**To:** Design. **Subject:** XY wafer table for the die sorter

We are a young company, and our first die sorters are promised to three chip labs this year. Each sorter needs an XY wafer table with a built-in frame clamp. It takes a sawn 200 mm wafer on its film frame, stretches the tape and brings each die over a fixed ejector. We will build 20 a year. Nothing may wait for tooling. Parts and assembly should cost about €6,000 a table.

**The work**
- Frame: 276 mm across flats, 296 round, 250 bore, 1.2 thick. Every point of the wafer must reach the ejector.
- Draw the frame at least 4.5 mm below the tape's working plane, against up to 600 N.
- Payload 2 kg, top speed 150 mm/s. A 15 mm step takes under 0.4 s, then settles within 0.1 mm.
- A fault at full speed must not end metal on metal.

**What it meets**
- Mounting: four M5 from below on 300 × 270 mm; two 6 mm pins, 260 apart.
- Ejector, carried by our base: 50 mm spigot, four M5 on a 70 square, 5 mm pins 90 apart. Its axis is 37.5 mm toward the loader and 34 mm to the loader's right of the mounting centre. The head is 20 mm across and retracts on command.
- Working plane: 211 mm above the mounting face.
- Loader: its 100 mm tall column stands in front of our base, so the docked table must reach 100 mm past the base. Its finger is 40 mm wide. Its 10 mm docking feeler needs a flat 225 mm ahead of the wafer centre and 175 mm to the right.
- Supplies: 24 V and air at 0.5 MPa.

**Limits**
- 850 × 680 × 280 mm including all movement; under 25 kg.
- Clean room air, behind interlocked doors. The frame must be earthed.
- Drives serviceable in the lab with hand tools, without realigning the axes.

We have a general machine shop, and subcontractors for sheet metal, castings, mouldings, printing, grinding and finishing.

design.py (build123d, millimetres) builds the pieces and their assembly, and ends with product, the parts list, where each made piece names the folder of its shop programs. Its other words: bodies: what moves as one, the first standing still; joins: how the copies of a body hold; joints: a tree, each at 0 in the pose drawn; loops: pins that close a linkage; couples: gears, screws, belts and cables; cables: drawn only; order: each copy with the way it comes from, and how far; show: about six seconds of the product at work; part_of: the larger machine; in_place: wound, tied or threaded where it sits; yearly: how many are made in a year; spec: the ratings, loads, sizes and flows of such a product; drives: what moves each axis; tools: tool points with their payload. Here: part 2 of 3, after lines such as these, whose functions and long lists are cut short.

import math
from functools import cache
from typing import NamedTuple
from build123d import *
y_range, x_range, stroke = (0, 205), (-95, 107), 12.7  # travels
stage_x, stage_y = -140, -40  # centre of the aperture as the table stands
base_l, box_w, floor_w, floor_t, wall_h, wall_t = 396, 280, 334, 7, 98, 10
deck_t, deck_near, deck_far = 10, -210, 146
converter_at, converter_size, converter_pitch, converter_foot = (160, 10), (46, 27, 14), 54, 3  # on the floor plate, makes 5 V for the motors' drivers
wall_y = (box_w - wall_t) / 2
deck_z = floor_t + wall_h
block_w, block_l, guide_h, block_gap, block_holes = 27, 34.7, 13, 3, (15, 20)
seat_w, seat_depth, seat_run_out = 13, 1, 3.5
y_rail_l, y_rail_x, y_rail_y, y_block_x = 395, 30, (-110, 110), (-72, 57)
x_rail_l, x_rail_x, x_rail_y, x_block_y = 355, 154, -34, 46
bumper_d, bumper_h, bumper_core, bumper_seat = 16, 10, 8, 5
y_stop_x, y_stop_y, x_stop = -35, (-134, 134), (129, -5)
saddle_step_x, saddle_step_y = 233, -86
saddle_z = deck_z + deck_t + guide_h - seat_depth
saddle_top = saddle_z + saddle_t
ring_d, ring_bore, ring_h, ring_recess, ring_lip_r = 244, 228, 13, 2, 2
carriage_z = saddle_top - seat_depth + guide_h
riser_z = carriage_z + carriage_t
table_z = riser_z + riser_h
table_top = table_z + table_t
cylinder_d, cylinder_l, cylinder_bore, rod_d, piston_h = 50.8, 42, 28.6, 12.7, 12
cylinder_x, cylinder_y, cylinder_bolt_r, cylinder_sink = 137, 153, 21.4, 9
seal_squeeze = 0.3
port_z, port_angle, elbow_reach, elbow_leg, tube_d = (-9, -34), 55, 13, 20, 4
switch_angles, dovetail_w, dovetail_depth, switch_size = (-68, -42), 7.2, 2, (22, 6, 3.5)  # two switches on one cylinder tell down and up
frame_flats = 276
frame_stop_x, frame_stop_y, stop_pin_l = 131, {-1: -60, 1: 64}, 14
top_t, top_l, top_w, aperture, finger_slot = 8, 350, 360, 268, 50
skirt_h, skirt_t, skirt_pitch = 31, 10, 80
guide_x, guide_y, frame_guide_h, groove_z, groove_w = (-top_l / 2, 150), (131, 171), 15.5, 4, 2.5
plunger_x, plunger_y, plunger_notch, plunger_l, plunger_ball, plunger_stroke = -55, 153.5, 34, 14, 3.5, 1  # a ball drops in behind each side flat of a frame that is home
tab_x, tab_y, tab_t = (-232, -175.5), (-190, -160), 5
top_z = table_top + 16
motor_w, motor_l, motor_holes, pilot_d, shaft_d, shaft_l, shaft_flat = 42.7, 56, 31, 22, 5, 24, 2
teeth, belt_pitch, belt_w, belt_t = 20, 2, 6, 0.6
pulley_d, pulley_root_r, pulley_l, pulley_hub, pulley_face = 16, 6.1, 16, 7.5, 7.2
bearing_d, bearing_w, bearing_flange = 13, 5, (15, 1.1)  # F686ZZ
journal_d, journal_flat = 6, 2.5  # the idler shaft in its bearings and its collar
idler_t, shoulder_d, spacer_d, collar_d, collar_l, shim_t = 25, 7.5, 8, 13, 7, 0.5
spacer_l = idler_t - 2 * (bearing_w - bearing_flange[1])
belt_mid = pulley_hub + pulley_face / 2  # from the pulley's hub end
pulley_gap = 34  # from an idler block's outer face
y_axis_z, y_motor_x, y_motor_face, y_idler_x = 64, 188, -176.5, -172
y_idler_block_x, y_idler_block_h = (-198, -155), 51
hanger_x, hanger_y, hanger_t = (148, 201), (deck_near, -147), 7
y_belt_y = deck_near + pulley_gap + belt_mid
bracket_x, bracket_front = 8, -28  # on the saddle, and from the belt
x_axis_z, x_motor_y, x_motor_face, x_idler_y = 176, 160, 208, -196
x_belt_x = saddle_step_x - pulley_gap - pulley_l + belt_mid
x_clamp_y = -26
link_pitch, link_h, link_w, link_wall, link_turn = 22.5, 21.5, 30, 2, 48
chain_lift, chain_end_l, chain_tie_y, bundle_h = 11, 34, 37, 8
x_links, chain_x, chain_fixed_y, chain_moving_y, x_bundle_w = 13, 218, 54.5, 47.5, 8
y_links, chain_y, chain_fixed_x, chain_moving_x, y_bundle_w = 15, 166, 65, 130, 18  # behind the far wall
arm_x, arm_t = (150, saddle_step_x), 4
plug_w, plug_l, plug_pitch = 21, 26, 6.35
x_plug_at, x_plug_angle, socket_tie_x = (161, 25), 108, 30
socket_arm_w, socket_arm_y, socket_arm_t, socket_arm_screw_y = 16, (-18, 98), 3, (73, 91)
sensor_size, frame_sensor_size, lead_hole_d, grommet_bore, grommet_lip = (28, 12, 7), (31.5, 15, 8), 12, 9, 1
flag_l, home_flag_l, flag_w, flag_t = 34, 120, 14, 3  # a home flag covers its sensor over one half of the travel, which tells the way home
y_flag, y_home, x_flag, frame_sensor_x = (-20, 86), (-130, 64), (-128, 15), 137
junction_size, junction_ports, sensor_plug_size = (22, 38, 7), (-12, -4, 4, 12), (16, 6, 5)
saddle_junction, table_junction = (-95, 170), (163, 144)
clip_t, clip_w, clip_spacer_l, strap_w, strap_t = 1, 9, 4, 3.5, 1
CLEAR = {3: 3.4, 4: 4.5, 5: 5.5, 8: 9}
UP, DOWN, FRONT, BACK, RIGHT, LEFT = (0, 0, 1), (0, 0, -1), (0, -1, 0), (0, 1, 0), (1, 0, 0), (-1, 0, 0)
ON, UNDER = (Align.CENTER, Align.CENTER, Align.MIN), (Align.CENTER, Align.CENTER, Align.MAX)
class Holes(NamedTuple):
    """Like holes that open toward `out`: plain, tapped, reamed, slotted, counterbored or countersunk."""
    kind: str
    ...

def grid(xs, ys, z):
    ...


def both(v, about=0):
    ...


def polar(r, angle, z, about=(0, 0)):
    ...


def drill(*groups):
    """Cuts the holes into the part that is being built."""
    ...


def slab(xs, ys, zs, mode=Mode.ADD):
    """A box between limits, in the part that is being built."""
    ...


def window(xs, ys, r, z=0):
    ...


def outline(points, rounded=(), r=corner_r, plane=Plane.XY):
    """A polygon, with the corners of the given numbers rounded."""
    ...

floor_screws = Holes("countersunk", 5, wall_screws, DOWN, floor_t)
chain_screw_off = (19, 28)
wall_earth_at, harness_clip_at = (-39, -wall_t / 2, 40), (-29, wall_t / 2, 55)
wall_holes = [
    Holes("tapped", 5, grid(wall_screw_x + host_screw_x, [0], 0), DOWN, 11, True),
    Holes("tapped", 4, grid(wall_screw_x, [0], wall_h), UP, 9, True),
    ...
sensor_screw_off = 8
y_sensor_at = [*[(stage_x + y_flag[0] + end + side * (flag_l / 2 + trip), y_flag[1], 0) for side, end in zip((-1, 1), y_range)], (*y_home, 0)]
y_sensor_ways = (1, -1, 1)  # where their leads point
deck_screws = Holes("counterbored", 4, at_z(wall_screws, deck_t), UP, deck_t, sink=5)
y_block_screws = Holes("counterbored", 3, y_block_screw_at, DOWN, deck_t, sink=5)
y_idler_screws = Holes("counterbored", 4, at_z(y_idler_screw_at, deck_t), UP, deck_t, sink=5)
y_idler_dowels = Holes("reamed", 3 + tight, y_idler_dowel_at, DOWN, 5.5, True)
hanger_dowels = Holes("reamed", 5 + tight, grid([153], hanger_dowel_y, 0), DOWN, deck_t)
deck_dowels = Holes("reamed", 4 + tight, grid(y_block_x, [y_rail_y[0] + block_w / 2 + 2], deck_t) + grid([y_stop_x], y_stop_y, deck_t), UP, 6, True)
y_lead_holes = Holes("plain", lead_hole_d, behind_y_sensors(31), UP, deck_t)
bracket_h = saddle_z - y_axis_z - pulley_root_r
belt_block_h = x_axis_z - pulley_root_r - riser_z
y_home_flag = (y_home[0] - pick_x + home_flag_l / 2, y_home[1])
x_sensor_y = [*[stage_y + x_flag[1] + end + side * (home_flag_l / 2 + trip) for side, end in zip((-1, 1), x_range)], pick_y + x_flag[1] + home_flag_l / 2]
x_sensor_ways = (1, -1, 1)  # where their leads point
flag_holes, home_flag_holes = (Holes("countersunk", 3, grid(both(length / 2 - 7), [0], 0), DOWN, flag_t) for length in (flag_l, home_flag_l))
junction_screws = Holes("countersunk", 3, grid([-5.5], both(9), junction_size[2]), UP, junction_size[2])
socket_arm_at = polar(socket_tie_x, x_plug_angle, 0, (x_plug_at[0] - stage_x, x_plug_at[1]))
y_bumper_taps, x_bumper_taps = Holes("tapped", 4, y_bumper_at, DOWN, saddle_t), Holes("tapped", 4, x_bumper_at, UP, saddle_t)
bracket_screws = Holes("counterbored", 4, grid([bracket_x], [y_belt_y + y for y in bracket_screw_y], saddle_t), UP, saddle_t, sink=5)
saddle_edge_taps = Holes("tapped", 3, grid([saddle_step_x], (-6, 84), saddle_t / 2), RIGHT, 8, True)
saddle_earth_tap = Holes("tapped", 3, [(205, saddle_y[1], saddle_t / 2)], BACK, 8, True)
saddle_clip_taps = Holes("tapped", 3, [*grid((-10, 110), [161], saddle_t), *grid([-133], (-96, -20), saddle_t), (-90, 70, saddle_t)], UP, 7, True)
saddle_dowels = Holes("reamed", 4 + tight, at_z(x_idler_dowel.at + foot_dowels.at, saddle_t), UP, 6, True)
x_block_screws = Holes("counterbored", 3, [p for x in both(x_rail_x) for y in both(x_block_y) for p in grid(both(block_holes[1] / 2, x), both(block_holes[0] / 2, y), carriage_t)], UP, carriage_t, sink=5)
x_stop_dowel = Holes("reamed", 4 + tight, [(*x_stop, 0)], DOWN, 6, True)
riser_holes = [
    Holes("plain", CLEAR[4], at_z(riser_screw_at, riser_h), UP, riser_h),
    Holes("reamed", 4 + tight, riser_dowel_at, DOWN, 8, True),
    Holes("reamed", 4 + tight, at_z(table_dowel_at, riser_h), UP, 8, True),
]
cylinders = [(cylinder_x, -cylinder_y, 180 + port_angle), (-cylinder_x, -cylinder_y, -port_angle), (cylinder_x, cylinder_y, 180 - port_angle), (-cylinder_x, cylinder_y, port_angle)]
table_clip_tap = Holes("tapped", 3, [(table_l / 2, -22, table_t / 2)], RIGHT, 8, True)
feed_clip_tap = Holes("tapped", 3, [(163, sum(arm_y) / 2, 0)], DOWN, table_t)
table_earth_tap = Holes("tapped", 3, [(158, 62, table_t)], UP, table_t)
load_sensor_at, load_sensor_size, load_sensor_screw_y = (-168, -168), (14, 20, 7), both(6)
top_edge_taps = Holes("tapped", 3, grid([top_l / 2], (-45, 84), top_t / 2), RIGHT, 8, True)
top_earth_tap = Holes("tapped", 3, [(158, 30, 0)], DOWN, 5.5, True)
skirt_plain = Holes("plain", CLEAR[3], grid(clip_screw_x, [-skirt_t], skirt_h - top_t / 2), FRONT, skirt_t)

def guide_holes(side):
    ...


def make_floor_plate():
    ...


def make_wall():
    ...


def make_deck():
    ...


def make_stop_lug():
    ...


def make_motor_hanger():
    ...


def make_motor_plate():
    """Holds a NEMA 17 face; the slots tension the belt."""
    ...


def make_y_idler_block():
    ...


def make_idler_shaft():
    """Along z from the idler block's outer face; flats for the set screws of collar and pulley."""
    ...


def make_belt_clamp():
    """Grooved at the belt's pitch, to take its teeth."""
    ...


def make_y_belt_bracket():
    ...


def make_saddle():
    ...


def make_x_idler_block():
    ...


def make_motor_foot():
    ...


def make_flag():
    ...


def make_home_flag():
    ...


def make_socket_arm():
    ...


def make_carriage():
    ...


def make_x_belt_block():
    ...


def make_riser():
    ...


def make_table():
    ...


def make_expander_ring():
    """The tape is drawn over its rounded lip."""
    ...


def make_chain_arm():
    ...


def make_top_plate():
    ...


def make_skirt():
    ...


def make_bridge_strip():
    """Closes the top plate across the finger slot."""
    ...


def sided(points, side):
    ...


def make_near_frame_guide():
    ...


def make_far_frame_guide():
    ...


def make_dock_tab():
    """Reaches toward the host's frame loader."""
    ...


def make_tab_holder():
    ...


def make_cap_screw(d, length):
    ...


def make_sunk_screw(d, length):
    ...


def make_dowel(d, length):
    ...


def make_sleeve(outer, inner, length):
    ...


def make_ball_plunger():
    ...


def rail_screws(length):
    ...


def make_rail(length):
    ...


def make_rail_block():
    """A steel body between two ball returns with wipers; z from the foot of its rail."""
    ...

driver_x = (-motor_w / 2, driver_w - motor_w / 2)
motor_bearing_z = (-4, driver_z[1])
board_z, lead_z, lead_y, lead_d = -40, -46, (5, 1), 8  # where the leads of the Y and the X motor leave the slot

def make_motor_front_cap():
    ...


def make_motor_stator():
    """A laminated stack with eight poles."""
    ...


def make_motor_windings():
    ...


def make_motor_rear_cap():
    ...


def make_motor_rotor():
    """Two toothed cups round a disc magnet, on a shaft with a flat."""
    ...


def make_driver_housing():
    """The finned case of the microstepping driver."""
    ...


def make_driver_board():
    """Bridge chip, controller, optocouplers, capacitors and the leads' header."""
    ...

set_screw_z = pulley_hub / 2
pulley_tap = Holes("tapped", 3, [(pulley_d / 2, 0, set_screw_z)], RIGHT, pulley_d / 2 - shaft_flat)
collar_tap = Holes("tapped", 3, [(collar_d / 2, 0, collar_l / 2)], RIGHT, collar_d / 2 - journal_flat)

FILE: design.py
@cache
def make_pulley():
    """Along z from its hub end."""
    with BuildPart() as pulley:
        Cylinder(pulley_d / 2, pulley_l, align=ON)
        with BuildSketch(Plane.XY.offset(pulley_hub)):
            Circle(pulley_d)
            Circle(pulley_root_r, mode=Mode.SUBTRACT)
            with PolarLocations(pulley_root_r - 0.15, teeth):
                Circle(0.6)
        extrude(amount=pulley_face, mode=Mode.SUBTRACT)
        Cylinder(shaft_d / 2, pulley_l, align=ON, mode=Mode.SUBTRACT)
        drill(pulley_tap._replace(depth=pulley_d / 2))
    return pulley.part


@cache
def make_collar():
    with BuildPart() as collar:
        Cylinder(collar_d / 2, collar_l, align=ON)
        chamfer(collar.edges().filter_by(GeomType.CIRCLE), 0.5)
        Cylinder(journal_d / 2, collar_l, align=ON, mode=Mode.SUBTRACT)
        drill(collar_tap._replace(depth=collar_d / 2))
    return collar.part


@cache
def make_bearing_outer():
    """Along z from the seat of its flange."""
    flange_d, flange_t = bearing_flange
    with BuildPart() as ring:
        Cylinder(bearing_d / 2, bearing_w - flange_t, align=ON)
        Cylinder(flange_d / 2, flange_t, align=UNDER)
        Cylinder(4.25, 2 * bearing_w, mode=Mode.SUBTRACT)
    return ring.part


def make_belt(centres):
    with BuildPart() as belt:
        with BuildSketch():
            with Locations((centres / 2, 0)):
                SlotCenterToCenter(centres, 2 * (pulley_root_r + belt_t))
                SlotCenterToCenter(centres, 2 * pulley_root_r, mode=Mode.SUBTRACT)
        extrude(amount=belt_w / 2, both=True)
    return belt.part


# ---------------------------------------------------------------- bought: air

piston_z = -cylinder_l + 9
bore_top = piston_z + piston_h + stroke
cylinder_screws = Holes("counterbored", 3, grid([0], both(cylinder_bolt_r), -cylinder_l), DOWN, cylinder_l, sink=cylinder_sink)
port_taps = Holes("tapped", 5, [(cylinder_d / 2, 0, z) for z in port_z], RIGHT, 5)
dovetail_r = cylinder_d / 2 - dovetail_depth


def dovetail(low, high):
    """The section of a switch's slot, between two heights above its floor; x points outward."""
    side = [(dovetail_r + h, dovetail_w / 2 - h * math.tan(math.radians(30))) for h in (low, high)]
    return side + [(x, -y) for x, y in reversed(side)]


@cache
def make_cylinder_body():
    """Hangs by its rod face at z = 0, ports toward x."""
    with BuildPart() as body:
        Cylinder(cylinder_d / 2, cylinder_l, align=UNDER)
        chamfer(body.edges().filter_by(GeomType.CIRCLE), 0.8)
        with Locations((0, 0, piston_z)):
            Cylinder(cylinder_bore / 2, bore_top - piston_z, align=ON, mode=Mode.SUBTRACT)
            Cylinder(11, 2, align=UNDER, mode=Mode.SUBTRACT)
        with Locations((0, 0, bore_top)):
            Cylinder(11, 1, align=ON, mode=Mode.SUBTRACT)
        Cylinder(rod_d / 2 + 0.03, 10, align=UNDER, mode=Mode.SUBTRACT)
        with Locations((0, 0, -3)):
            Cylinder(rod_d / 2 + 1.5, 2, align=UNDER, mode=Mode.SUBTRACT)
        drill(cylinder_screws, port_taps, port_taps._replace(kind="plain", d=2, depth=16))
        for z in port_z:
            slab((cylinder_d / 2 - 0.45, cylinder_d), both(5), both(4.8, z), Mode.SUBTRACT)
        for angle in switch_angles:
            extrude(outline(dovetail(0, dovetail_depth), plane=Plane.XY.rotated((0, 0, angle))), cylinder_l, dir=DOWN, mode=Mode.SUBTRACT)
    return body.part


switch_top = cylinder_d / 2 + switch_size[2]
switch_screw_l = 5
switch_tap = Holes("tapped", 3, [(switch_top, 0, -7)], RIGHT, switch_top - dovetail_r)


def make_cylinder_switch():
    """About the cylinder's axis, its lead toward z; the set screw bears on the slot's floor and wedges the foot."""
    length, width, _ = switch_size
    with BuildPart() as switch:
        extrude(outline(dovetail(0.2, dovetail_depth)), length / 2, both=True)
        slab((cylinder_d / 2, switch_top), both(width / 2), both(length / 2))
        drill(switch_tap)
    return switch.part


rod_top = top_z - table_z
rod_tap = Holes("tapped", 8, [(0, 0, rod_top)], UP, 16)


@cache
def make_piston_rod():
    with BuildPart() as rod:
        with Locations((0, 0, piston_z)):
            Cylinder(cylinder_bore / 2 - 0.05, piston_h, align=ON)
            Cylinder(rod_d / 2, rod_top - piston_z, align=ON)
        with BuildSketch(Plane.XY.offset(piston_z + 4.5)):
            Circle(cylinder_bore / 2)
            Circle(cylinder_bore / 2 - 2.2, mode=Mode.SUBTRACT)
        extrude(amount=3, mode=Mode.SUBTRACT)
        for side in (-1, 1):
            slab(both(rod_d), (side * 5.5, side * rod_d), (rod_top - 8, rod_top), Mode.SUBTRACT)
        drill(rod_tap)
    return rod.part


@cache
def make_elbow_stem():
    """M5 toward -z, hexagon on z = 0."""
    with BuildPart() as stem:
        with BuildSketch():
            RegularPolygon(4, 6, major_radius=False)
        extrude(amount=6)
        Cylinder(2.5, 4, align=UNDER)
        Cylinder(2.5, 10, align=ON)
        with Locations((0, 0, 8.5)):
            Cone(2.9, 2.5, 1.5, align=ON)
        Cylinder(1, 20, mode=Mode.SUBTRACT)
    return stem.part


@cache
def make_elbow_body():
    """Swivels on the stem; the tube comes in along x."""
    with BuildPart() as body:
        with Locations((0, 0, 6)):
            Cylinder(4.8, elbow_reach - 6, align=ON)
        with Locations(Plane((0, 0, elbow_reach), z_dir=RIGHT)):
            Sphere(4.6)
            Cylinder(4.4, elbow_leg - 3, align=ON)
            Cylinder(tube_d / 2 + 0.1, elbow_leg, align=ON, mode=Mode.SUBTRACT)
        Cylinder(2.5, 10, align=ON, mode=Mode.SUBTRACT)
        with Locations((0, 0, 8.5)):
            Cylinder(2.9, 1.5, align=ON, mode=Mode.SUBTRACT)
        Cylinder(1, elbow_reach, align=ON, mode=Mode.SUBTRACT)
    return body.part


@cache
def make_elbow_collet():
    with BuildPart() as collet:
        with Locations(Plane((elbow_leg - 3, 0, elbow_reach), z_dir=RIGHT)):
            Cylinder(3.2, 1.5, align=ON)
            with Locations((0, 0, 1.5)):
                Cylinder(4.6, 1.5, align=ON)
            Cylinder(tube_d / 2 + 0.1, 3, align=ON, mode=Mode.SUBTRACT)
    return collet.part


union_l, union_legs = 28, both(4.5)


@cache
def make_union():
    """A push-in Y: one tube toward -x, two toward +x, one above the other."""
    with BuildPart() as union:
        mouths = [Plane((0, 0, 0), z_dir=LEFT), *[Plane((0, 0, z), z_dir=RIGHT) for z in union_legs]]
        with Locations(*mouths):
            Cylinder(4.3, union_l / 2, align=ON)
        Box(6, 8.8, 18)
        with Locations(*mouths):
            Cylinder(tube_d / 2 + 0.1, union_l / 2, align=ON, mode=Mode.SUBTRACT)
        Box(2, 2, 10, mode=Mode.SUBTRACT)
    return union.part


# ---------------------------------------------------------------- bought: drag chains

cheek_outer = (link_w / 2 - link_wall, link_w / 2)
cheek_inner = (link_w / 2 - 2 * link_wall - 0.2, link_w / 2 - link_wall - 0.2)
bar_t = 1.2


def cheeks(xs, pivot, to):
    """A pair of side plates, round about a pivot and square at their other end."""
    for side in (-1, 1):
        slab([side * x for x in xs], (pivot, to), both(link_h / 2))
        with Locations(Plane((side * xs[0], pivot, 0), z_dir=(side, 0, 0))):
            Cylinder(link_h / 2, xs[1] - xs[0], align=ON)


def pivots(y, d, length, mode):
    with Locations(*[Plane((side * cheek_inner[1], y, 0), z_dir=(side, 0, 0)) for side in (-1, 1)]):
        Cylinder(d / 2, length, align=ON, mode=mode)


@cache
def make_chain_link():
    """From its pins at the origin along y to its sockets; z is the outside of the bend."""
    with BuildPart() as link:
        cheeks(cheek_inner, 0, 11.5)
        cheeks(cheek_outer, link_pitch, 11)
        for side in (-1, 1):
            slab((side * cheek_inner[0], side * cheek_outer[1]), (11, 11.5), both(link_h / 2))
        slab(both(cheek_inner[1]), (3, 17), (link_h / 2 - bar_t, link_h / 2))
        slab(both(cheek_inner[1]), (6, 15), (-link_h / 2, bar_t - link_h / 2))
        pivots(0, 6, 1.4, Mode.ADD)
        pivots(link_pitch, 6.2, 1.6, Mode.SUBTRACT)
    return link.part


end_floor = 2
chain_end_holes = Holes("plain", CLEAR[3], grid([0], chain_screw_off, end_floor - chain_lift), UP, end_floor)


def chain_end(xs):
    cheeks(xs, 0, 12)
    ramp = [(11, -chain_lift), (chain_end_l, -chain_lift), (chain_end_l, -1), (14, link_h / 2), (11, link_h / 2)]
    for side in (-1, 1):
        extrude(outline(ramp, plane=Plane.YZ.offset(side * cheek_inner[0])), link_w / 2 - cheek_inner[0], dir=(side, 0, 0))
    slab(both(link_w / 2), (11, chain_end_l), (-chain_lift, end_floor - chain_lift))
    tongue = (-bundle_h / 2 - end_floor, -bundle_h / 2)  # the lines are tied down to it: many round its edges, few through its slots
    slab(both(y_bundle_w / 2), (chain_end_l - 2, chain_end_l), (-chain_lift, tongue[1]))
    slab(both(y_bundle_w / 2), (chain_end_l, chain_tie_y + 2), tongue)
    slab(both(y_bundle_w / 2 + 2), (chain_tie_y + 2, chain_tie_y + 4), tongue)
    for side in (-1, 1):
        slab((side * x_bundle_w / 2, side * (x_bundle_w / 2 + 1.5 * strap_t)), both(2, chain_tie_y), tongue, Mode.SUBTRACT)
    drill(chain_end_holes)


@cache
def make_chain_fixed_end():
    with BuildPart() as end:
        chain_end(cheek_outer)
        pivots(0, 6.2, 1.6, Mode.SUBTRACT)
    return end.part


@cache
def make_chain_moving_end():
    with BuildPart() as end:
        chain_end(cheek_inner)
        pivots(0, 6, 1.4, Mode.ADD)
    return end.part


class Chain(NamedTuple):
    """A drag chain in its own y-z plane, which passes through `at` and is turned by `angle`: its first and last pivot, its links and their bodies."""
    at: tuple
    angle: float
    start: tuple
    finish: tuple
    links: range
    fixed: str
    moving: str

    def place(self, point):
        return Pos(*self.at) * Rot(0, 0, self.angle) * Pos(0, *point)

    def points(self, headings):
        points = [self.start]
        for h in headings:
            points.append(polar(link_pitch, h, 0, points[-1])[:2])
        return points

    @cache
    def headings(self, travel):
        """The links' headings with the axis at that place: the lower run lies flat, the bend rolls, the upper run is slightly arched."""
        def headings(start, turn):
            bent = [max(k - start, 0) for k in range(len(self.links))]
            return [180 - min(turn * u, 168 + 4 * (u - 168 / turn), 180) for u in bent]

        def halve(low, high, too_low):
            for _ in range(30):
                middle = (low + high) / 2
                low, high = (middle, high) if too_low(middle) else (low, middle)
            return low

        def bend_from(start):
            return headings(start, halve(22, link_turn, lambda turn: self.points(headings(start, turn))[-1][1] > self.finish[1]))

        return bend_from(halve(0, 8, lambda start: self.points(bend_from(start))[-1][0] > self.finish[0] + travel))

    def bends(self, travel):
        headings = self.headings(travel)
        return [a - b for a, b in zip([180, *headings], headings)]

    def link_places(self):
        return [self.place(p) * Rot(h, 0, 0) for p, h in zip(self.points(self.headings(0)), self.headings(0))]


X_CHAIN = Chain((stage_x + chain_x, 0), 0, (chain_fixed_y, saddle_top + chain_lift), (chain_moving_y, table_top + arm_t + chain_lift), range(1, x_links + 1), "saddle", "carriage")
Y_CHAIN = Chain((0, chain_y), -90, (chain_fixed_x, floor_t + chain_lift), (stage_x + chain_moving_x, saddle_z - chain_lift), range(x_links + 1, x_links + y_links + 1), "base", "saddle")
CHAINS = (X_CHAIN, Y_CHAIN)


# ---------------------------------------------------------------- bought: electrics

def sensor_hole(size):
    return Holes("countersunk", 3, [(-sensor_screw_off, 0, size[2])], UP, size[2])


@cache
def make_proximity_sensor(size):
    """Senses upward at the origin; its lead leaves toward -x."""
    with BuildPart() as sensor:
        slab((7 - size[0], 7), both(size[1] / 2), (0, size[2]))
        with Locations((0, 0, size[2])):
            Cylinder(4, 0.2, align=UNDER, mode=Mode.SUBTRACT)
        drill(sensor_hole(size))
    return sensor.part


def make_load_sensor():
    """Looks toward -x, to tell that the table stands at the host's loader."""
    with BuildPart() as sensor:
        Box(*load_sensor_size, align=ON)
        with Locations(Plane((-load_sensor_size[0] / 2, 0, load_sensor_size[2] / 2), z_dir=LEFT)):
            Cylinder(2, 0.5, align=UNDER, mode=Mode.SUBTRACT)
        drill(Holes("plain", CLEAR[3], grid([0], load_sensor_screw_y, load_sensor_size[2]), UP, load_sensor_size[2]))
    return sensor.part


@cache
def make_sensor_plug():
    """Its front half, toward -x, stands in the socket; a rib at one side keys it, and the latch lies on top."""
    length, width, high = sensor_plug_size
    with BuildPart() as plug:
        Box(length, width, high)
        slab((-length / 2, 0), (0, width / 2 + 0.6), both(0.6))
        slab((1, length / 2 - 1), both(1.5), (0, high / 2 + 1))
    return plug.part


junction_sockets = grid([junction_size[0] / 2], junction_ports, junction_size[2] / 2)


@cache
def make_sensor_junction():
    """Four sockets toward x; its cable leaves toward y."""
    with BuildPart() as junction:
        extrude(window(both(junction_size[0] / 2), both(junction_size[1] / 2), 1), junction_size[2])
        with Locations(*junction_sockets):
            add(make_sensor_plug(), mode=Mode.SUBTRACT)
        drill(junction_screws)
    return junction.part


converter_screws = Holes("plain", CLEAR[3], grid(both(converter_pitch / 2), [0], converter_foot), UP, converter_foot)


def make_converter():
    """A potted block with a foot at each end; its lead leaves toward x, beside the foot."""
    with BuildPart() as converter:
        Box(*converter_size, align=ON)
        extrude(window(both(converter_pitch / 2 + 4), both(5), 2), converter_foot)
        drill(converter_screws)
    return converter.part


def plug_cavities(xs):
    with Locations(Plane((xs[0], 0, 0), z_dir=RIGHT)):
        with GridLocations(plug_pitch, plug_pitch, 3, 3):
            Box(5, 5, xs[1] - xs[0], align=ON, mode=Mode.SUBTRACT)


@cache
def make_plug():
    """Nine-way, keyed and latched; the wires enter at x = 0."""
    with BuildPart() as plug:
        slab((0, 14), both(plug_w / 2), both(plug_w / 2))
        slab((14, plug_l), both(plug_w / 2 - 1.5), both(plug_w / 2 - 1.5))
        slab((14, plug_l), (-plug_w / 2 + 0.6, 0), both(1))
        slab((8, 11), both(1.5), (0, plug_w / 2 + 3))
        slab((3, 21), both(4), (plug_w / 2 + 2, plug_w / 2 + 3.2))
        extrude(outline([(18.1, plug_w / 2 + 2), (18.1, plug_w / 2 + 1.3), (21, plug_w / 2 + 2)], plane=Plane.XZ), 2, both=True)
        for side in (-1, 1):  # ears for a panel
            extrude(outline(sided([(2, plug_w / 2), (2, plug_w / 2 + 2), (6, plug_w / 2 + 2), (13, plug_w / 2)], side)), 3.5, both=True)
        plug_cavities((0, 6))
        plug_cavities((18, plug_l))
    return plug.part


socket_end = plug_l + 12


@cache
def make_socket():
    with BuildPart() as cap:
        slab((14, socket_end), both(plug_w / 2), both(plug_w / 2))
        slab((14, plug_l), both(plug_w / 2 - 1.4), both(plug_w / 2 - 1.4), Mode.SUBTRACT)
        slab((14, plug_l), (-plug_w / 2 + 0.5, 0), both(1.1), Mode.SUBTRACT)
        slab((15, 18), both(2), (plug_w / 2, plug_w / 2 + 1.8))
        plug_cavities((socket_end - 6, socket_end))
    return cap.part


def clip_reach(bore):
    return bore / 2 + 7


@cache
def make_loop_clip(bore):
    """Screw at the origin, loop toward x; the cable runs along y."""
    with BuildPart() as clip:
        with BuildSketch():
            with Locations((clip_reach(bore) / 2, 0)):
                Rectangle(clip_reach(bore), clip_w)
            Circle(clip_w / 2)
            Circle(CLEAR[3] / 2, mode=Mode.SUBTRACT)
        extrude(amount=2 * clip_t)
        with Locations(Plane((clip_reach(bore), 0, bore / 2 + clip_t + 0.1), z_dir=BACK)):
            Cylinder(bore / 2 + clip_t, clip_w)
            Cylinder(bore / 2, clip_w, mode=Mode.SUBTRACT)
    return clip.part


def make_grommet():
    """Lines a lead's hole in the deck; z from the deck's top."""
    r, bore = lead_hole_d / 2, grommet_bore / 2
    side = [(bore, 0), (bore + 1, grommet_lip), (r + 1, grommet_lip), (r + 1, 0), (r, 0), (r, -deck_t), (r + 0.7, -deck_t), (r - 0.5, -deck_t - 2), (bore, -deck_t - 2)]
    with BuildPart() as grommet:
        revolve(outline(side, plane=Plane.XZ), Axis.Z)
    return grommet.part


lug_t, lug_reach, washer_t = 0.8, 14, 0.4


@cache
def make_earth_lug():
    """Screw at the origin, barrel toward x."""
    with BuildPart() as lug:
        Cylinder(3, lug_t, align=ON)
        slab((0, lug_reach - 5), both(1.8), (0, lug_t))
        with Locations(Plane((lug_reach, 0, 2), z_dir=RIGHT)):
            Cylinder(2, 7, align=UNDER)
            Cylinder(1.3, 5, align=UNDER, mode=Mode.SUBTRACT)
        Cylinder(1.6, lug_t, align=ON, mode=Mode.SUBTRACT)
    return lug.part


def make_cable_tie():
    """Round a bundle along y, head up."""
    with BuildPart() as tie:
        with Locations(Plane.XZ):
            Cylinder(5.2, 3.5)
        slab(both(2.2), both(2.5), (4.4, 9))
        with Locations(Plane.XZ):
            Cylinder(4.1, 6, mode=Mode.SUBTRACT)
    return tie.part


@cache
def make_strap(width, high):
    """A cable tie drawn tight round a pack of that size, which runs along y and stands on z = 0."""
    with BuildPart() as tie:
        with BuildSketch(Plane.XZ):
            with Locations((0, high / 2)):
                RectangleRounded(width + 2 * strap_t, high + 2 * strap_t, strap_t)
                Rectangle(width, high, mode=Mode.SUBTRACT)
        extrude(amount=strap_w / 2, both=True)
        slab(both(2.2), both(2.5), (high, high + 4))
    return tie.part


def make_tie_mount():
    """A screwed saddle with the tail of its tie toward x."""
    with BuildPart() as mount:
        extrude(window(both(8), both(5), 1.5), 2)
        for side in (-1, 1):
            slab((side * 5, side * 8), both(3.5), (0, 5.5))
        slab((8, 24), both(1.2), (4.5, 5.5))
        slab((21, 25), both(2), (3, 7))
        drill(Holes("plain", CLEAR[3], [(0, 0, 2)], UP, 2))
    return mount.part


# ---------------------------------------------------------------- places

def frame(origin, x_dir, z_dir):
    return Plane(origin, x_dir, z_dir).location


WALLS = [Pos(0, -wall_y, floor_t), Pos(0, wall_y, floor_t) * Rot(0, 0, 180)]
DECK, SADDLE = Pos(0, 0, deck_z), Pos(stage_x, 0, saddle_z)
ON_SADDLE = Pos(stage_x, 0, saddle_top)
STAGE = Pos(stage_x, stage_y, 0)
CARRIAGE, RISER, TABLE, TOP = (STAGE * Pos(0, 0, z) for z in (carriage_z, riser_z, table_z, top_z))
RING, ARM = STAGE * Pos(0, 0, table_top - ring_recess), STAGE * Pos(0, 0, table_top)
GUIDES, STRIP = TOP * Pos(0, 0, -frame_guide_h), TOP * Pos(0, 0, top_t)
SKIRTS = [TOP * Rot(0, 0, a) * Pos(0, -top_w / 2, top_t - skirt_h) for a in (0, 180)]
HANGER = DECK * Pos(0, 0, -hanger_t)
CONVERTER = Pos(*converter_at, floor_t)
MOTORS = [frame((y_motor_x, y_motor_face, y_axis_z), RIGHT, BACK), frame((stage_x + x_motor_face, x_motor_y, x_axis_z), FRONT, LEFT)]
IDLERS = [frame((y_idler_x, deck_near, y_axis_z), UP, BACK), frame((stage_x + saddle_step_x, x_idler_y, x_axis_z), FRONT, LEFT)]
Y_RAILS = [SADDLE * Pos(y_rail_x, y, seat_depth) * Rot(180, 0, 0) for y in y_rail_y]
Y_BLOCKS = [Pos(x, y, saddle_z + seat_depth) * Rot(180, 0, 0) for y in y_rail_y for x in y_block_x]
X_RAILS = [ON_SADDLE * Pos(x, x_rail_y, -seat_depth) * Rot(0, 0, 90) for x in both(x_rail_x)]
X_BLOCKS = [CARRIAGE * Pos(x, y, -guide_h) * Rot(0, 0, 90) for x in both(x_rail_x) for y in both(x_block_y)]
BUMPERS = [SADDLE * at for at in y_bumper_taps.seats() + x_bumper_taps.seats()]
STOP_LUGS = [*[DECK * Pos(y_stop_x, y, deck_t) for y in y_stop_y], CARRIAGE * frame((*x_stop, 0), BACK, DOWN)]
Y_IDLER_BLOCK, BRACKET = DECK * Pos(0, 0, -y_idler_block_h), Pos(stage_x + bracket_x, y_belt_y, saddle_z - bracket_h)
BELT_BLOCK = RISER * Pos(x_belt_x, x_clamp_y, 0) * Rot(0, 0, -90)
CLAMPS = [BRACKET, BELT_BLOCK * Pos(0, 0, belt_block_h) * Rot(0, 180, 0)]
BELTS = [frame((y_idler_x, y_belt_y, y_axis_z), RIGHT, BACK), frame((stage_x + x_belt_x, x_idler_y, x_axis_z), BACK, RIGHT)]
PULLEYS = [
    MOTORS[0] * Pos(0, 0, y_belt_y - y_motor_face + belt_mid) * Rot(180, 0, 0),
    IDLERS[0] * Pos(0, 0, pulley_gap),
    MOTORS[1] * Pos(0, 0, x_motor_face - x_belt_x + belt_mid) * Rot(180, 0, 0),
    IDLERS[1] * Pos(0, 0, pulley_gap + pulley_l) * Rot(180, 0, 0),
]
BEARINGS = [idler * at for idler in IDLERS for at in (Pos(0, 0, 0), Pos(0, 0, idler_t) * Rot(180, 0, 0))]
COLLARS = [idler * Pos(0, 0, -bearing_flange[1] - shim_t - collar_l) for idler in IDLERS]
set_screw_l = 4
SET_SCREWS = [at * frame((flat + set_screw_l, 0, z), UP, RIGHT) for places, flat, z in ((PULLEYS, shaft_flat, set_screw_z), (COLLARS, journal_flat, collar_l / 2)) for at in places]
CYLINDERS = [TABLE * Pos(x, y, 0) * Rot(0, 0, a) for x, y, a in cylinders]
elbow_swivel = [(90, 90), (-80, -80), (-90, -90), (80, 80)]  # from straight down, upper and lower port
ELBOWS = [at * frame((cylinder_d / 2 - 0.45, 0, z), DOWN, RIGHT) * Rot(0, 0, -turn) for at, turns in zip(CYLINDERS, elbow_swivel) for z, turn in zip(port_z, turns)]
SWITCHES = [CYLINDERS[2] * Rot(0, 0, angle) * Pos(0, 0, piston_z + piston_h / 2 + z) * Rot(turn, 0, 0) for angle, z, turn in zip(switch_angles, (0, stroke), (0, 180))]
PLUNGERS = [GUIDES * at for side in (-1, 1) for at in guide_holes(side)[2].seats(frame_flats / 2 + 0.3 + plunger_l - plunger_y)]
SENSORS = [  # for each axis both limits, then home
    *[DECK * frame((x, y, deck_t), (-way, 0, 0), UP) for (x, y, _), way in zip(y_sensor_at, y_sensor_ways)],
    *[ON_SADDLE * frame((x_flag[0], y, 0), (0, -way, 0), UP) for y, way in zip(x_sensor_y, x_sensor_ways)],
]
FLAG, HOME_FLAGS = SADDLE * Pos(*y_flag, -flag_t), [SADDLE * Pos(*y_home_flag, -flag_t), CARRIAGE * Pos(*x_flag, -flag_t) * Rot(0, 0, 90)]
LOAD_SENSOR, FRAME_SENSOR = TOP * Pos(*load_sensor_at, top_t), TOP * frame((frame_sensor_x, 0, 0), LEFT, DOWN)
JUNCTIONS = [ON_SADDLE * Pos(*saddle_junction) * Rot(0, 0, -90), ARM * Pos(*table_junction)]
SENSOR_PLUGS = [junction * Pos(at) for junction, count in zip(JUNCTIONS, (3, 4)) for at in junction_sockets[:count]]
FIXED_ENDS = [chain.place(chain.start) for chain in CHAINS]
MOVING_ENDS = [X_CHAIN.place(X_CHAIN.finish), Y_CHAIN.place(Y_CHAIN.finish) * Rot(0, 180, 0)]
CHAIN_ENDS = [end for pair in zip(FIXED_ENDS, MOVING_ENDS) for end in pair]
CHAIN_TIES = [end * Pos(0, chain_tie_y, -bundle_h / 2 - end_floor) for end in CHAIN_ENDS]
CLIP_SPACER = SADDLE * frame(saddle_edge_taps.at[0], UP, RIGHT)  # keeps its clip off the drag chain
WRAP_CLIPS = [*[SKIRTS[0] * frame(at, DOWN, FRONT) for at in skirt_plain.at], CLIP_SPACER * Pos(0, 0, clip_spacer_l), WALLS[1] * frame(harness_clip_at, DOWN, BACK)]
FEED_CLIP = TABLE * frame(feed_clip_tap.at[0], RIGHT, DOWN)  # keeps both air tubes off the X motor's pulley
TUBE_CLIPS = [TABLE * frame(table_clip_tap.at[0], UP, RIGHT), TOP * frame(top_edge_taps.at[1], UP, RIGHT), *[SADDLE * frame(at, BACK, UP) for at in saddle_clip_taps.at[:2]]]
LEAD_CLIPS = [SADDLE * frame(at, way, UP) for at, way in zip(saddle_clip_taps.at[2:], (RIGHT, RIGHT, LEFT))]
EARTH_STUDS = [WALLS[1] * frame(wall_earth_at, LEFT, FRONT), SADDLE * frame(saddle_earth_tap.at[0], RIGHT, BACK), TABLE * Pos(table_earth_tap.at[0]), TOP * frame(top_earth_tap.at[0], RIGHT, DOWN)]
EARTH_LUGS = [at * Pos(0, 0, washer_t) for at in EARTH_STUDS]
sensor_lead_d = 3
TIE_MOUNT = SADDLE * frame(saddle_edge_taps.at[1], UP, RIGHT)
TIE = Pos(43, -52, 212) * Rot(10, -15, 0)
SOCKET_ARM = SADDLE * Pos(socket_arm_at) * Pos(0, 0, -socket_arm_t) * Rot(0, 0, x_plug_angle)
PLUGS = [Pos(232, 50, plug_w / 2) * Rot(0, 0, 118), Pos(*x_plug_at, saddle_z + plug_w / 2) * Rot(0, 0, x_plug_angle), Pos(188, 103, 30) * Rot(0, 0, -3)]
high_lane, low_lane = 180, 169.5
UNIONS = [STAGE * Rot(0, 0, a) * Pos(r, 0, z) * Rot(0, 0, way) for r, a, z, way in [
    (181, 18, high_lane, 90), (172, -84, high_lane, 90), (172, 100, high_lane, -90),
    (171, 10, low_lane, 90), (172, -33, low_lane, -90), (172, 72, low_lane, -90),
]]


# ---------------------------------------------------------------- cables and tubes

def mouth(body, place, point, way):
    """A point and a heading on a placed piece."""
    start = (place * Pos(point)).position
    return body, tuple(start), tuple((place * Pos(Vector(point) + Vector(way))).position - start)


def on(body, *points):
    return [(body, p) for p in points]


def round_riser(*spots):
    return on("carriage", *[polar(r, a, z, (stage_x, stage_y)) for r, a, z in spots])


def in_clip(body, place, bore, way, off=(0, 0)):
    return mouth(body, place, (clip_reach(bore) + off[0], 0, bore / 2 + clip_t + 0.1 + off[1]), (0, way, 0))


def at_elbow(k):
    return mouth("carriage", ELBOWS[k], (elbow_leg - 6, 0, elbow_reach), LEFT)


def from_union(k, leg=None, way=1):
    if leg is None:
        return mouth("carriage", UNIONS[k], (4 - union_l / 2, 0, 0), (-way, 0, 0))
    return mouth("carriage", UNIONS[k], (union_l / 2 - 4, 0, union_legs[leg]), (way, 0, 0))


def into_union(k, leg=None):
    return from_union(k, leg, -1)


def cable(d, finish, *spots):
    """Where a spot has no heading, the cable points from the spot before to the one after."""
    through = []
    for k, (body, point, *way) in enumerate(spots):
        way = Vector(way[0]) if way else Vector(spots[min(k + 1, len(spots) - 1)][1]) - Vector(spots[max(k - 1, 0)][1])
        through.append([body, [round(v, 2) for v in point], [round(v, 3) for v in way.normalized()]])
    return {"d": d, "finish": finish, "through": through}


def through_chain(chain, lane):
    """From the tie at the fixed end to the tie at the moving end; a lane is a place across the links and toward the outside of the bend."""
    across, out = lane
    return [
        mouth(chain.fixed, chain.place(chain.start), (across, chain_tie_y + 3, -out), FRONT),
        *[mouth(f"link {k}", at, (across, link_pitch / 2, out), BACK) for k, at in zip(chain.links, chain.link_places())],
        mouth(chain.moving, chain.place(chain.finish), (across, chain_tie_y + 3, out), BACK),
    ]


def from_host(lane, *tail):
    """From a line's loose end behind the far wall through the Y drag chain."""
    across, out = lane
    return [*on("base", *tail, (145, chain_y - 3 - across, 31 - 1.5 * out)), *through_chain(Y_CHAIN, lane)]


def round_saddle(lane):
    """From under the saddle round its edge, and through the X drag chain."""
    across, out = lane
    return [*on("saddle", (110 + 1.3 * across, 148 + across, 128 - 1.3 * out), (106 + across, 126 - across, 146 - 1.3 * out), (86 + across, 111 - across, 149 - out)), *through_chain(X_CHAIN, lane)]


def at_motor(k, body, out=0, off=(0, 0), droop=0):
    return mouth(body, MOTORS[k], (driver_x[1] + out, lead_y[k] + droop * out / 2 + off[0], lead_z + 1 + off[1]), (1, droop, 0))


def at_plug(k, body, x, off=(0, 0), way=RIGHT):
    return mouth(body, PLUGS[k], (x, *off), way)


def from_sensor(body, place, size=sensor_size):
    return mouth(body, place, (7 - size[0], 0, size[2] / 2), LEFT)


def from_switch(k):
    return mouth("carriage", SWITCHES[k], ((cylinder_d / 2 + switch_top) / 2, 0, switch_size[0] / 2), UP)

def at_sensor_plug(k, body, way=LEFT):
    return mouth(body, SENSOR_PLUGS[k], (sensor_plug_size[0] / 2, 0, 0), way)


def into_junction(k, body):
    return mouth(body, JUNCTIONS[k], (0, junction_size[1] / 2, junction_size[2] / 2), FRONT)


def at_lug(k, body, way=LEFT):
    return mouth(body, EARTH_LUGS[k], (lug_reach - 3, 0, 2), way)


WRAP, CLEAR_TUBE, BLACK, GREY = "white plastic", "clear", "black rubber", "#606266 plastic"
wire_d, thin_lead_d, trunk_d, bare = 1.6, 2.5, 4, 11
# The lines lie side by side and fill the ties at the chains' ends
y_lanes = {"clamp": (7, 2), "lift": (7, -2), "table": (3, 2), "earth": (3, -2.75), "motor": (-2, 0), "saddle": (-7, 0)}
x_lanes = {"clamp": (-2, -2), "lift": (-2, 2), "table": (2, -2), "earth": (2, 2.75)}
wire_spread = [(0, 1), (-1, -1), (1, -1)]
harness = ("base", (0, 125, 51), RIGHT)
splice, at_tie = ("top", (40, 10, 222), (0, -1, -0.12)), mouth("top", TIE, (0, 0, 0), FRONT)

# Supply, all from the host's cabinet, whose stop relay cuts the 24 V motor rail:
#   24 V, 5 A motor rail, a 2 A fuse for each motor; 24 V, 0.35 A sensor rail, which also feeds Converter-1.
#   Its 5 V, 0.1 A for the drivers' optocouplers comes back by the same lead and joins both motors' leads at the host's sockets.
#   Air at 0.5 MPa through a lockable hand shut-off valve, a soft-start valve, a 5/2 valve with two coils, and a pilot check valve and an exhaust throttle in each line: the plate stays up or
#   down when power or air goes. Between check valves and table, a branch with a non-return valve leads from each line to one hand vent.
#   The table has no guard of its own: it runs only behind the host's interlocked doors.
#   Y motor: its own driver (1.5 A peak); supply, step, direction and enable by the wrapped 7 x 0.33 mm2 lead to Plug-1, whose socket is the host's.
#   X motor: the same to Plug-2, then by Socket-1 and the grey cable through the Y chain.
#   Y limits and home: 3 x 0.14 mm2 each, through the deck and the wrapped harness to Plug-3 and Socket-2; host inputs 1 to 3.
#   X limits and home: plugged into Sensor junction-1, whose 5 x 0.14 mm2 cable runs through the Y chain; host inputs 4 to 6.
#   Frame sensor, load sensor and the cylinder switches for down and up: plugged into Sensor junction-2, whose 6 x 0.14 mm2 cable runs through both chains;
#   host inputs 7 to 10. The loader feeds only with the plate up, and the plate comes down only on a frame that is home, or on none.
#   Cylinders: two 4 mm tubes through both chains, each split three times.
#   Earth, 1 mm2: one lead to Earth lug-1 on the base, one through the chains from lug to lug on saddle, table and top plate. Each lug lies on a toothed washer
#   on bare metal. The seats of ring and guides, the ledges and the pressing faces are bare too, so the film frame is earthed.
cables = [
    *[cable(wire_d, f"{colour} plastic", at_motor(0, "base", -5, (2.2 * u, 2.2 * v)), at_motor(0, "base", bare / 2, (1.8 * u, 1.8 * v), 0.3)) for colour, (u, v) in zip(("purple", "blue", "red"), wire_spread)],
    cable(lead_d, WRAP, at_motor(0, "base", bare / 2, droop=0.3), *on("base", (252, -218, 52), (269, -204, 45), (277, -181, 38), (276, -150, 30), (268, -98, 20), (257, -32, 13), (248, 14, 11)), at_plug(0, "base", -bare)),
    cable(lead_d, WRAP, at_motor(1, "saddle", -5), at_motor(1, "saddle"), *on("saddle", (111, 96, 167), (107, 64, 155), (103, 26, 146)), in_clip("saddle", WRAP_CLIPS[2], lead_d, 1),
          *on("saddle", (106, -34, 138), (130, -51, 133), (156, -40, 134), (168, -14, 137)), at_plug(1, "saddle", -bare)),
    *[cable(wire_d, f"{colour} plastic", at_plug(k, body, -bare, (1.8 * u, 1.8 * v)), at_plug(k, body, 5, (plug_pitch * u, plug_pitch * v)))
      for k, body, colours in ((0, "base", ("yellow", "green", "black")), (1, "saddle", ("red", "white", "black"))) for colour, (u, v) in zip(colours, wire_spread)],
    cable(6, GREY, *from_host(y_lanes["motor"], (236, 175, 74), (192, 165, 63)), *on("saddle", (92, 170, 117), (124, 156, 123), (137, 120, 134)), at_plug(1, "saddle", socket_end, way=LEFT)),
    # Y sensors
    *[cable(sensor_lead_d, BLACK, from_sensor("base", sensor), *[mouth("base", DECK * seat, (0, 0, z), DOWN) for z in (-6.5, -deck_t - 3)], *on("base", *way), ("base", (0, 125 + u, 51 + v), RIGHT))
      for sensor, seat, way, (u, v) in zip(SENSORS, y_lead_holes.seats(), ([(-128, 96, 72), (-60, 124, 52)], [(14, 90, 80), (-22, 102, 72), (-30, 120, 60)], [(-84, 78, 70), (-45, 114, 49)]), ((2, -1), (0, 2), (-2, -1)))],
    cable(lead_d, WRAP, harness, in_clip("base", WRAP_CLIPS[3], lead_d, 1), *on("base", (64, 111, 42), (95, 86, 29), (130, 88, 24), (165, 102, 28)), at_plug(2, "base", 0)),
    *[cable(wire_d, colour, at_plug(2, "base", socket_end, off), *on("base", (258, 114 + off[0] / 3, 24 + off[1] / 3), (286, 133 + off[0] / 5, 13 + off[1] / 5)))
      for colour, off in (("red plastic", (-plug_pitch, 0)), ("orange plastic", (-plug_pitch, -plug_pitch)), ("blue plastic", (0, plug_pitch)), ("white plastic", (0, 0)), ("purple plastic", (plug_pitch, plug_pitch)))],
    cable(7, GREY, *on("base", (286, 133, 13), (300, 146, 8), (315, 160, 4))),
    # X sensors
    cable(sensor_lead_d, BLACK, from_sensor("saddle", SENSORS[3]), *[in_clip("saddle", clip, sensor_lead_d, 1) for clip in LEAD_CLIPS[:2]], *on("saddle", (-256, 24, 140)), in_clip("saddle", LEAD_CLIPS[2], sensor_lead_d, -1), at_sensor_plug(2, "saddle")),
    cable(sensor_lead_d, BLACK, from_sensor("saddle", SENSORS[4]), ("saddle", (-257.5, 111.5, 140), RIGHT), ("saddle", (-247, 122, 140), BACK), at_sensor_plug(0, "saddle")),
    cable(sensor_lead_d, BLACK, from_sensor("saddle", SENSORS[5]), *on("saddle", (-252, 92, 140)), at_sensor_plug(1, "saddle")),
    cable(trunk_d, BLACK, *from_host(y_lanes["saddle"], (244, 170, 52), (193, 170, 50)), *on("saddle", (52, 178, 115), (60, 196, 120), (40, 206, 133), (8, 186, 141)),
          *[in_clip("saddle", clip, trunk_d, 1) for clip in TUBE_CLIPS[:1:-1]], into_junction(0, "saddle")),
    # Sensors of the clamp
    cable(trunk_d, BLACK, *from_host(y_lanes["table"], (237, 175, 66), (196, 165, 56), (170, 165, 41)), *on("saddle", (88, 163, 118)), *round_saddle(x_lanes["table"]),
          *on("carriage", (76, 117, 212), (57, 134, 207)), ("carriage", (36, 136, 203.5), LEFT), into_junction(1, "carriage")),
    cable(sensor_lead_d, BLACK, from_sensor("top", FRAME_SENSOR, frame_sensor_size), ("top", (33, -28, 209), BACK), *on("carriage", (34, 22, 208), (47, 56, 208.5)), ("carriage", (54, 80, 207), BACK), at_sensor_plug(3, "carriage")),
    cable(trunk_d, BLACK, at_sensor_plug(4, "carriage", RIGHT), ("carriage", (55, 99, 216), (0, -0.25, 1)), *on("top", (50, 84, 231)), in_clip("top", TUBE_CLIPS[1], trunk_d, 1), splice),
    cable(lead_d, WRAP, splice, at_tie),
    cable(lead_d, WRAP, at_tie, *on("top", (46, -99, 203), (48, -160, 198), (51, -202, 202), (44, -228.5, 206)),
          in_clip("top", WRAP_CLIPS[1], lead_d, -1), *on("top", (-13, -236, 204), (-47, -238, 193), (-88, -239, 184), (-131, -239, 185), (-162, -238, 195), (-192, -236, 206)),
          in_clip("top", WRAP_CLIPS[0], lead_d, -1), *on("top", (-265, -235, 211), (-308, -235, 211), (-339, -226, 208), (-350, -200, 206))),
    cable(trunk_d, BLACK, *on("top", (-350, -200, 206), (-349, -178, 210), (-332, -164, 222), (-313, -175, 228)), mouth("top", LOAD_SENSOR, (0, load_sensor_size[1] / 2, 4), FRONT)),
    cable(thin_lead_d, BLACK, from_switch(0), *on("carriage", (22, 131, 188), (38, 123, 188), (52, 117, 196)), at_sensor_plug(5, "carriage")),
    cable(thin_lead_d, BLACK, from_switch(1), ("carriage", (9, 142, 158), RIGHT), *on("carriage", (21, 143, 168), (38, 137, 186), (55, 126, 197)), at_sensor_plug(6, "carriage")),
    # Earth
    cable(thin_lead_d, BLACK, *on("base", (242, 160, 37), (193, 148, 46)), at_lug(0, "base")),
    cable(thin_lead_d, BLACK, *from_host(y_lanes["earth"], (237, 165, 43), (193, 160, 42), (168, 159, 45)), *on("saddle", (72, 166, 110), (98, 179, 111), (100, 194, 125)), at_lug(1, "saddle")),
    cable(thin_lead_d, BLACK, at_lug(1, "saddle", RIGHT), ("saddle", (94, 190.5, 134), RIGHT), *on("saddle", (110, 174, 128)), *round_saddle(x_lanes["earth"]),
          *on("carriage", (71, 102, 221), (60, 90, 219), (58, 55, 211), (48, 26, 203)), at_lug(2, "carriage")),
    cable(thin_lead_d, BLACK, at_lug(2, "carriage", RIGHT), ("carriage", (46, 6, 206), FRONT), at_lug(3, "top")),
    # Air to the rod ends: clamps
    cable(tube_d, CLEAR_TUBE, *from_host(y_lanes["clamp"], (228, 166, 60), (192, 152, 58)), *on("saddle", (86, 159, 118.5)), *round_saddle(x_lanes["clamp"]),
          *on("carriage", (60, 109, 205), (35, 94, 188)), in_clip("carriage", FEED_CLIP, lead_d, 1, (-tube_d / 2, 0)), *on("carriage", (27, 40, 183)), into_union(0, 1)),
    cable(tube_d, BLACK, from_union(0), *round_riser((174, 0, 184), (170, -18, 186), (169, -35, 186), (168, -50, 184), (168, -64, 178)), into_union(1, 0)),
    cable(tube_d, CLEAR_TUBE, from_union(1, 1), at_elbow(0)),
    cable(tube_d, CLEAR_TUBE, from_union(1), *round_riser((178, -103, 181)), at_elbow(2)),
    cable(tube_d, BLACK, from_union(0, 0), *round_riser((174, 35, 178), (170, 50, 182), (168, 70, 184), (169, 85, 178)), into_union(2, 0)),
    cable(tube_d, CLEAR_TUBE, from_union(2, 1), *round_riser((177, 76, 185)), at_elbow(4)),
    cable(tube_d, CLEAR_TUBE, from_union(2), at_elbow(6)),
    # Air to the cap ends: lifts
    cable(tube_d, CLEAR_TUBE, *from_host(y_lanes["lift"], (219, 175, 94), (190, 155, 68)), *on("saddle", (86, 159, 114)), *round_saddle(x_lanes["lift"]),
          *on("carriage", (61, 109, 213), (42, 99, 197)), in_clip("carriage", FEED_CLIP, lead_d, 1, (tube_d / 2, 0)), *on("carriage", (33, 49, 181), (24, 26, 168)), into_union(3, 1)),
    cable(tube_d, CLEAR_TUBE, from_union(3), *on("carriage", (37, -34, 175), (42, -44, 198)), in_clip("carriage", TUBE_CLIPS[0], tube_d, 1), *on("carriage", (38, -88, 192), (26, -108, 177)), into_union(4)),
    cable(tube_d, CLEAR_TUBE, from_union(4, 0), *round_riser((174, -50, 165)), at_elbow(1)),
    cable(tube_d, CLEAR_TUBE, from_union(4, 1), *round_riser((173, -50, 172), (174, -66, 168), (174, -85, 165), (177, -103, 164)), at_elbow(3)),
    cable(tube_d, BLACK, from_union(3, 0), *round_riser((170, 30, 166), (170, 48, 171)), into_union(5, 1)),
    cable(tube_d, CLEAR_TUBE, from_union(5, 0), at_elbow(5)),
    cable(tube_d, CLEAR_TUBE, from_union(5), *round_riser((173, 92, 165), (177, 106, 164)), at_elbow(7)),
    # 24 V to the converter, and its 5 V back
    cable(trunk_d, BLACK, mouth("base", CONVERTER, (converter_size[0] / 2, -8, 9), RIGHT), *on("base", (208, 0, 13), (230, -8, 5))),
    # Vacuum tube and two leads of the host's die ejector, from the edge of its seat
    cable(7, CLEAR_TUBE, *on("base", (10, -48, 11), (80, -75, 13), (173, -92, 17), (223, -97, 11), (272, -103, 4))),
    cable(4.5, BLACK, *on("base", (10, -60, 9.5), (120, -112, 9.5), (176, -98, 9.5), (205, -77, 10), (254, -40, 4))),
    cable(3, BLACK, *on("base", (10, -68, 9), (120, -118, 9), (190, -106, 9), (222, -88, 7), (254, -57, 2))),
]


# ---------------------------------------------------------------- assembly

def screwed(place, *groups, lift=0):
    return [place * at for holes in groups for at in holes.seats(lift)]


def pinned(place, holes, inside):
    """Dowels that stand so far into these holes."""
    return screwed(place, holes, lift=-inside)


DOWELS = [
    *pinned(WALLS[0], wall_holes[2], 7.5), *pinned(WALLS[0], wall_holes[3], 7.5), *pinned(WALLS[1], wall_holes[2], 7.5), *pinned(SADDLE, saddle_dowels, 5.5),
    *pinned(RISER, riser_holes[1], 7.5), *pinned(RISER, riser_holes[2], 7.5), *pinned(DECK, deck_dowels, 5.5), *pinned(CARRIAGE, x_stop_dowel, 5.5),
    *[at for side in (-1, 1) for at in pinned(GUIDES, guide_holes(side)[3], 7.5)],
]
CLIP_SCREWS = [at * Pos(0, 0, 2 * clip_t) for at in [*TUBE_CLIPS, *LEAD_CLIPS, TIE_MOUNT, WRAP_CLIPS[3], FEED_CLIP]]
FLAG_SCREWS = screwed(FLAG, flag_holes) + [at for flag in HOME_FLAGS for at in screwed(flag, home_flag_holes)]
SENSOR_SCREWS = [
    *[at for sensor in SENSORS for at in screwed(sensor, sensor_hole(sensor_size))], *screwed(FRAME_SENSOR, sensor_hole(frame_sensor_size)),
    *[at for junction in JUNCTIONS for at in screwed(junction, junction_screws)],
]
SWITCH_SCREWS = [at for switch in SWITCHES for at in screwed(switch, switch_tap, lift=switch_screw_l - switch_tap.depth)]

if __name__ == "__main__":
    wall, plate, shaft, clamp, skirt, lug, home_flag = make_wall(), make_motor_plate(), make_idler_shaft(), make_belt_clamp(), make_skirt(), make_stop_lug(), make_home_flag()
    assembly = Compound(children=[
        Pos(0, 0, 0) * make_floor_plate(),  # Floor plate-1
        *[at * wall for at in WALLS],  # Wall
        DECK * make_deck(),  # Deck-1
        *[at * lug for at in STOP_LUGS],  # Stop lug
        HANGER * make_motor_hanger(),  # Motor hanger-1
        *[at * plate for at in MOTORS],  # Motor plate
        Y_IDLER_BLOCK * make_y_idler_block(),  # Y idler block-1
        *[at * shaft for at in IDLERS],  # Idler shaft
        BRACKET * make_y_belt_bracket(),  # Y belt bracket-1
        *[at * clamp for at in CLAMPS],  # Belt clamp
        SADDLE * make_saddle(),  # Saddle-1
        ON_SADDLE * make_x_idler_block(),  # X idler block-1
        ON_SADDLE * make_motor_foot(),  # Motor foot-1
        FLAG * make_flag(),  # Flag-1
        *[at * home_flag for at in HOME_FLAGS],  # Home flag
        SOCKET_ARM * make_socket_arm(),  # Socket arm-1
        CARRIAGE * make_carriage(),  # Carriage-1
        BELT_BLOCK * make_x_belt_block(),  # X belt block-1
        RISER * make_riser(),  # Riser-1
        TABLE * make_table(),  # Table-1
        RING * make_expander_ring(),  # Expander ring-1
        ARM * make_chain_arm(),  # Chain arm-1
        TOP * make_top_plate(),  # Top plate-1
        *[at * skirt for at in SKIRTS],  # Skirt
        STRIP * make_bridge_strip(),  # Bridge strip-1
        GUIDES * make_near_frame_guide(),  # Near frame guide-1
        GUIDES * make_far_frame_guide(),  # Far frame guide-1
        TOP * make_dock_tab(),  # Dock tab-1
        TOP * Pos(0, 0, -tab_t) * make_tab_holder(),  # Tab holder-1

        *[at * make_rail(y_rail_l) for at in Y_RAILS],  # Y rail
        *[at * make_rail(x_rail_l) for at in X_RAILS],  # X rail
        *[at * make_rail_block() for at in Y_BLOCKS + X_BLOCKS],  # Rail block
        *[at * make_sleeve(bumper_d, bumper_core, bumper_h) for at in BUMPERS],  # Bumper
        *[at * make_sleeve(bumper_core, 4.2, bumper_seat) for at in BUMPERS],  # Bumper sleeve
        *[at * make_motor_front_cap() for at in MOTORS],  # Motor front cap
        *[at * make_motor_stator() for at in MOTORS],  # Motor stator
        *[at * make_motor_windings() for at in MOTORS],  # Motor windings
        *[at * make_motor_rear_cap() for at in MOTORS],  # Motor rear cap
        *[at * make_motor_rotor() for at in MOTORS],  # Motor rotor
        *[at * Pos(0, 0, z) * make_sleeve(16, shaft_d, 5) for at in MOTORS for z in motor_bearing_z],  # Motor bearing
        *[at * make_driver_housing() for at in MOTORS],  # Driver housing
        *[at * make_driver_board() for at in MOTORS],  # Driver board
        *[at * make_pulley() for at in PULLEYS],  # Pulley
        BELTS[0] * make_belt(y_motor_x - y_idler_x),  # Y belt-1
        BELTS[1] * make_belt(x_motor_y - x_idler_y),  # X belt-1
        *[at * make_bearing_outer() for at in BEARINGS],  # Bearing outer ring
        *[at * Pos(0, 0, -bearing_flange[1]) * make_sleeve(8.4, journal_d, bearing_w) for at in BEARINGS],  # Bearing inner ring
        *[at * Pos(0, 0, bearing_w - bearing_flange[1]) * make_sleeve(spacer_d, journal_d + 0.2, spacer_l) for at in IDLERS],  # Spacer
        *[at * Pos(0, 0, collar_l) * make_sleeve(spacer_d, journal_d + 0.1, shim_t) for at in COLLARS],  # Shim
        *[at * make_collar() for at in COLLARS],  # Collar
        *[at * make_cylinder_body() for at in CYLINDERS],  # Cylinder body
        *[at * make_piston_rod() for at in CYLINDERS],  # Piston rod
        *[at * Pos(0, 0, piston_z + 4.5) * make_sleeve(cylinder_bore + 2 * seal_squeeze, cylinder_bore - 4.4, 3) for at in CYLINDERS],  # Piston seal
        *[at * Pos(0, 0, -5) * make_sleeve(rod_d + 3, rod_d - 2 * seal_squeeze, 2) for at in CYLINDERS],  # Rod seal
        *[at * make_cylinder_switch() for at in SWITCHES],  # Cylinder switch
        *[at * make_ball_plunger() for at in PLUNGERS],  # Ball plunger
        *[at * make_elbow_stem() for at in ELBOWS],  # Elbow stem
        *[at * make_elbow_body() for at in ELBOWS],  # Elbow body
        *[at * make_elbow_collet() for at in ELBOWS],  # Elbow collet
        *[at * make_union() for at in UNIONS],  # Union
        *[at * make_chain_fixed_end() for at in FIXED_ENDS],  # Chain fixed end
        *[at * make_chain_link() for chain in CHAINS for at in chain.link_places()],  # Chain link
        *[at * make_chain_moving_end() for at in MOVING_ENDS],  # Chain moving end
        *[at * make_strap(x_bundle_w, bundle_h + end_floor) for at in CHAIN_TIES[:2]],  # X chain tie
        *[at * make_strap(y_bundle_w, bundle_h + end_floor) for at in CHAIN_TIES[2:]],  # Y chain tie
        *[at * make_proximity_sensor(sensor_size) for at in SENSORS],  # Proximity sensor
        FRAME_SENSOR * make_proximity_sensor(frame_sensor_size),  # Frame sensor-1
        LOAD_SENSOR * make_load_sensor(),  # Load sensor-1
        CONVERTER * make_converter(),  # Converter-1
        *[at * make_sensor_junction() for at in JUNCTIONS],  # Sensor junction
        *[at * make_sensor_plug() for at in SENSOR_PLUGS],  # Sensor plug
        *[at * make_plug() for at in PLUGS],  # Plug
        *[at * make_socket() for at in PLUGS[1:]],  # Socket
        SOCKET_ARM * Rot(0, 0, 90) * make_strap(plug_w, plug_w + socket_arm_t),  # Socket tie-1
        *[at * make_loop_clip(lead_d) for at in [*WRAP_CLIPS, FEED_CLIP]],  # Cable clip
        *[at * make_loop_clip(tube_d) for at in TUBE_CLIPS],  # Tube clip
        *[at * make_loop_clip(sensor_lead_d) for at in LEAD_CLIPS],  # Lead clip
        CLIP_SPACER * make_sleeve(7, 3.2, clip_spacer_l),  # Clip spacer-1
        *[DECK * at * make_grommet() for at in y_lead_holes.seats()],  # Grommet
        *[at * make_sleeve(6, 3.2, washer_t) for at in EARTH_STUDS],  # Earth washer
        *[at * make_earth_lug() for at in EARTH_LUGS],  # Earth lug
        TIE * make_cable_tie(),  # Cable tie-1
        TIE_MOUNT * make_tie_mount(),  # Tie mount-1

        *[at * make_dowel(4, 12) for at in DOWELS],  # Dowel
        *[at * make_dowel(5, 16) for at in pinned(DECK, hanger_dowels, deck_t)],  # Hanger dowel
        *[at * make_dowel(3, 10) for at in pinned(DECK, y_idler_dowels, 5)],  # Idler dowel
        *[at * make_dowel(4, stop_pin_l) for side in (-1, 1) for at in pinned(GUIDES, guide_holes(side)[1], stop_pin_l)],  # Frame stop
        *[at * make_sunk_screw(5, 16) for at in floor_screws.seats()],  # Floor screw
        *[at * make_cap_screw(4, 12) for at in screwed(DECK, deck_screws, y_idler_screws) + screwed(SADDLE, bracket_screws)],  # Plate screw
        *[at * make_cap_screw(3, 8) for at in screwed(DECK, y_block_screws) + screwed(CARRIAGE, x_block_screws)],  # Block screw
        *[at * make_cap_screw(3, 8) for rails, length in ((Y_RAILS, y_rail_l), (X_RAILS, x_rail_l)) for rail in rails for at in screwed(rail, rail_screws(length))],  # Rail screw
        *[at * Pos(0, 0, bumper_seat) * make_cap_screw(4, 12) for at in BUMPERS],  # Stop screw
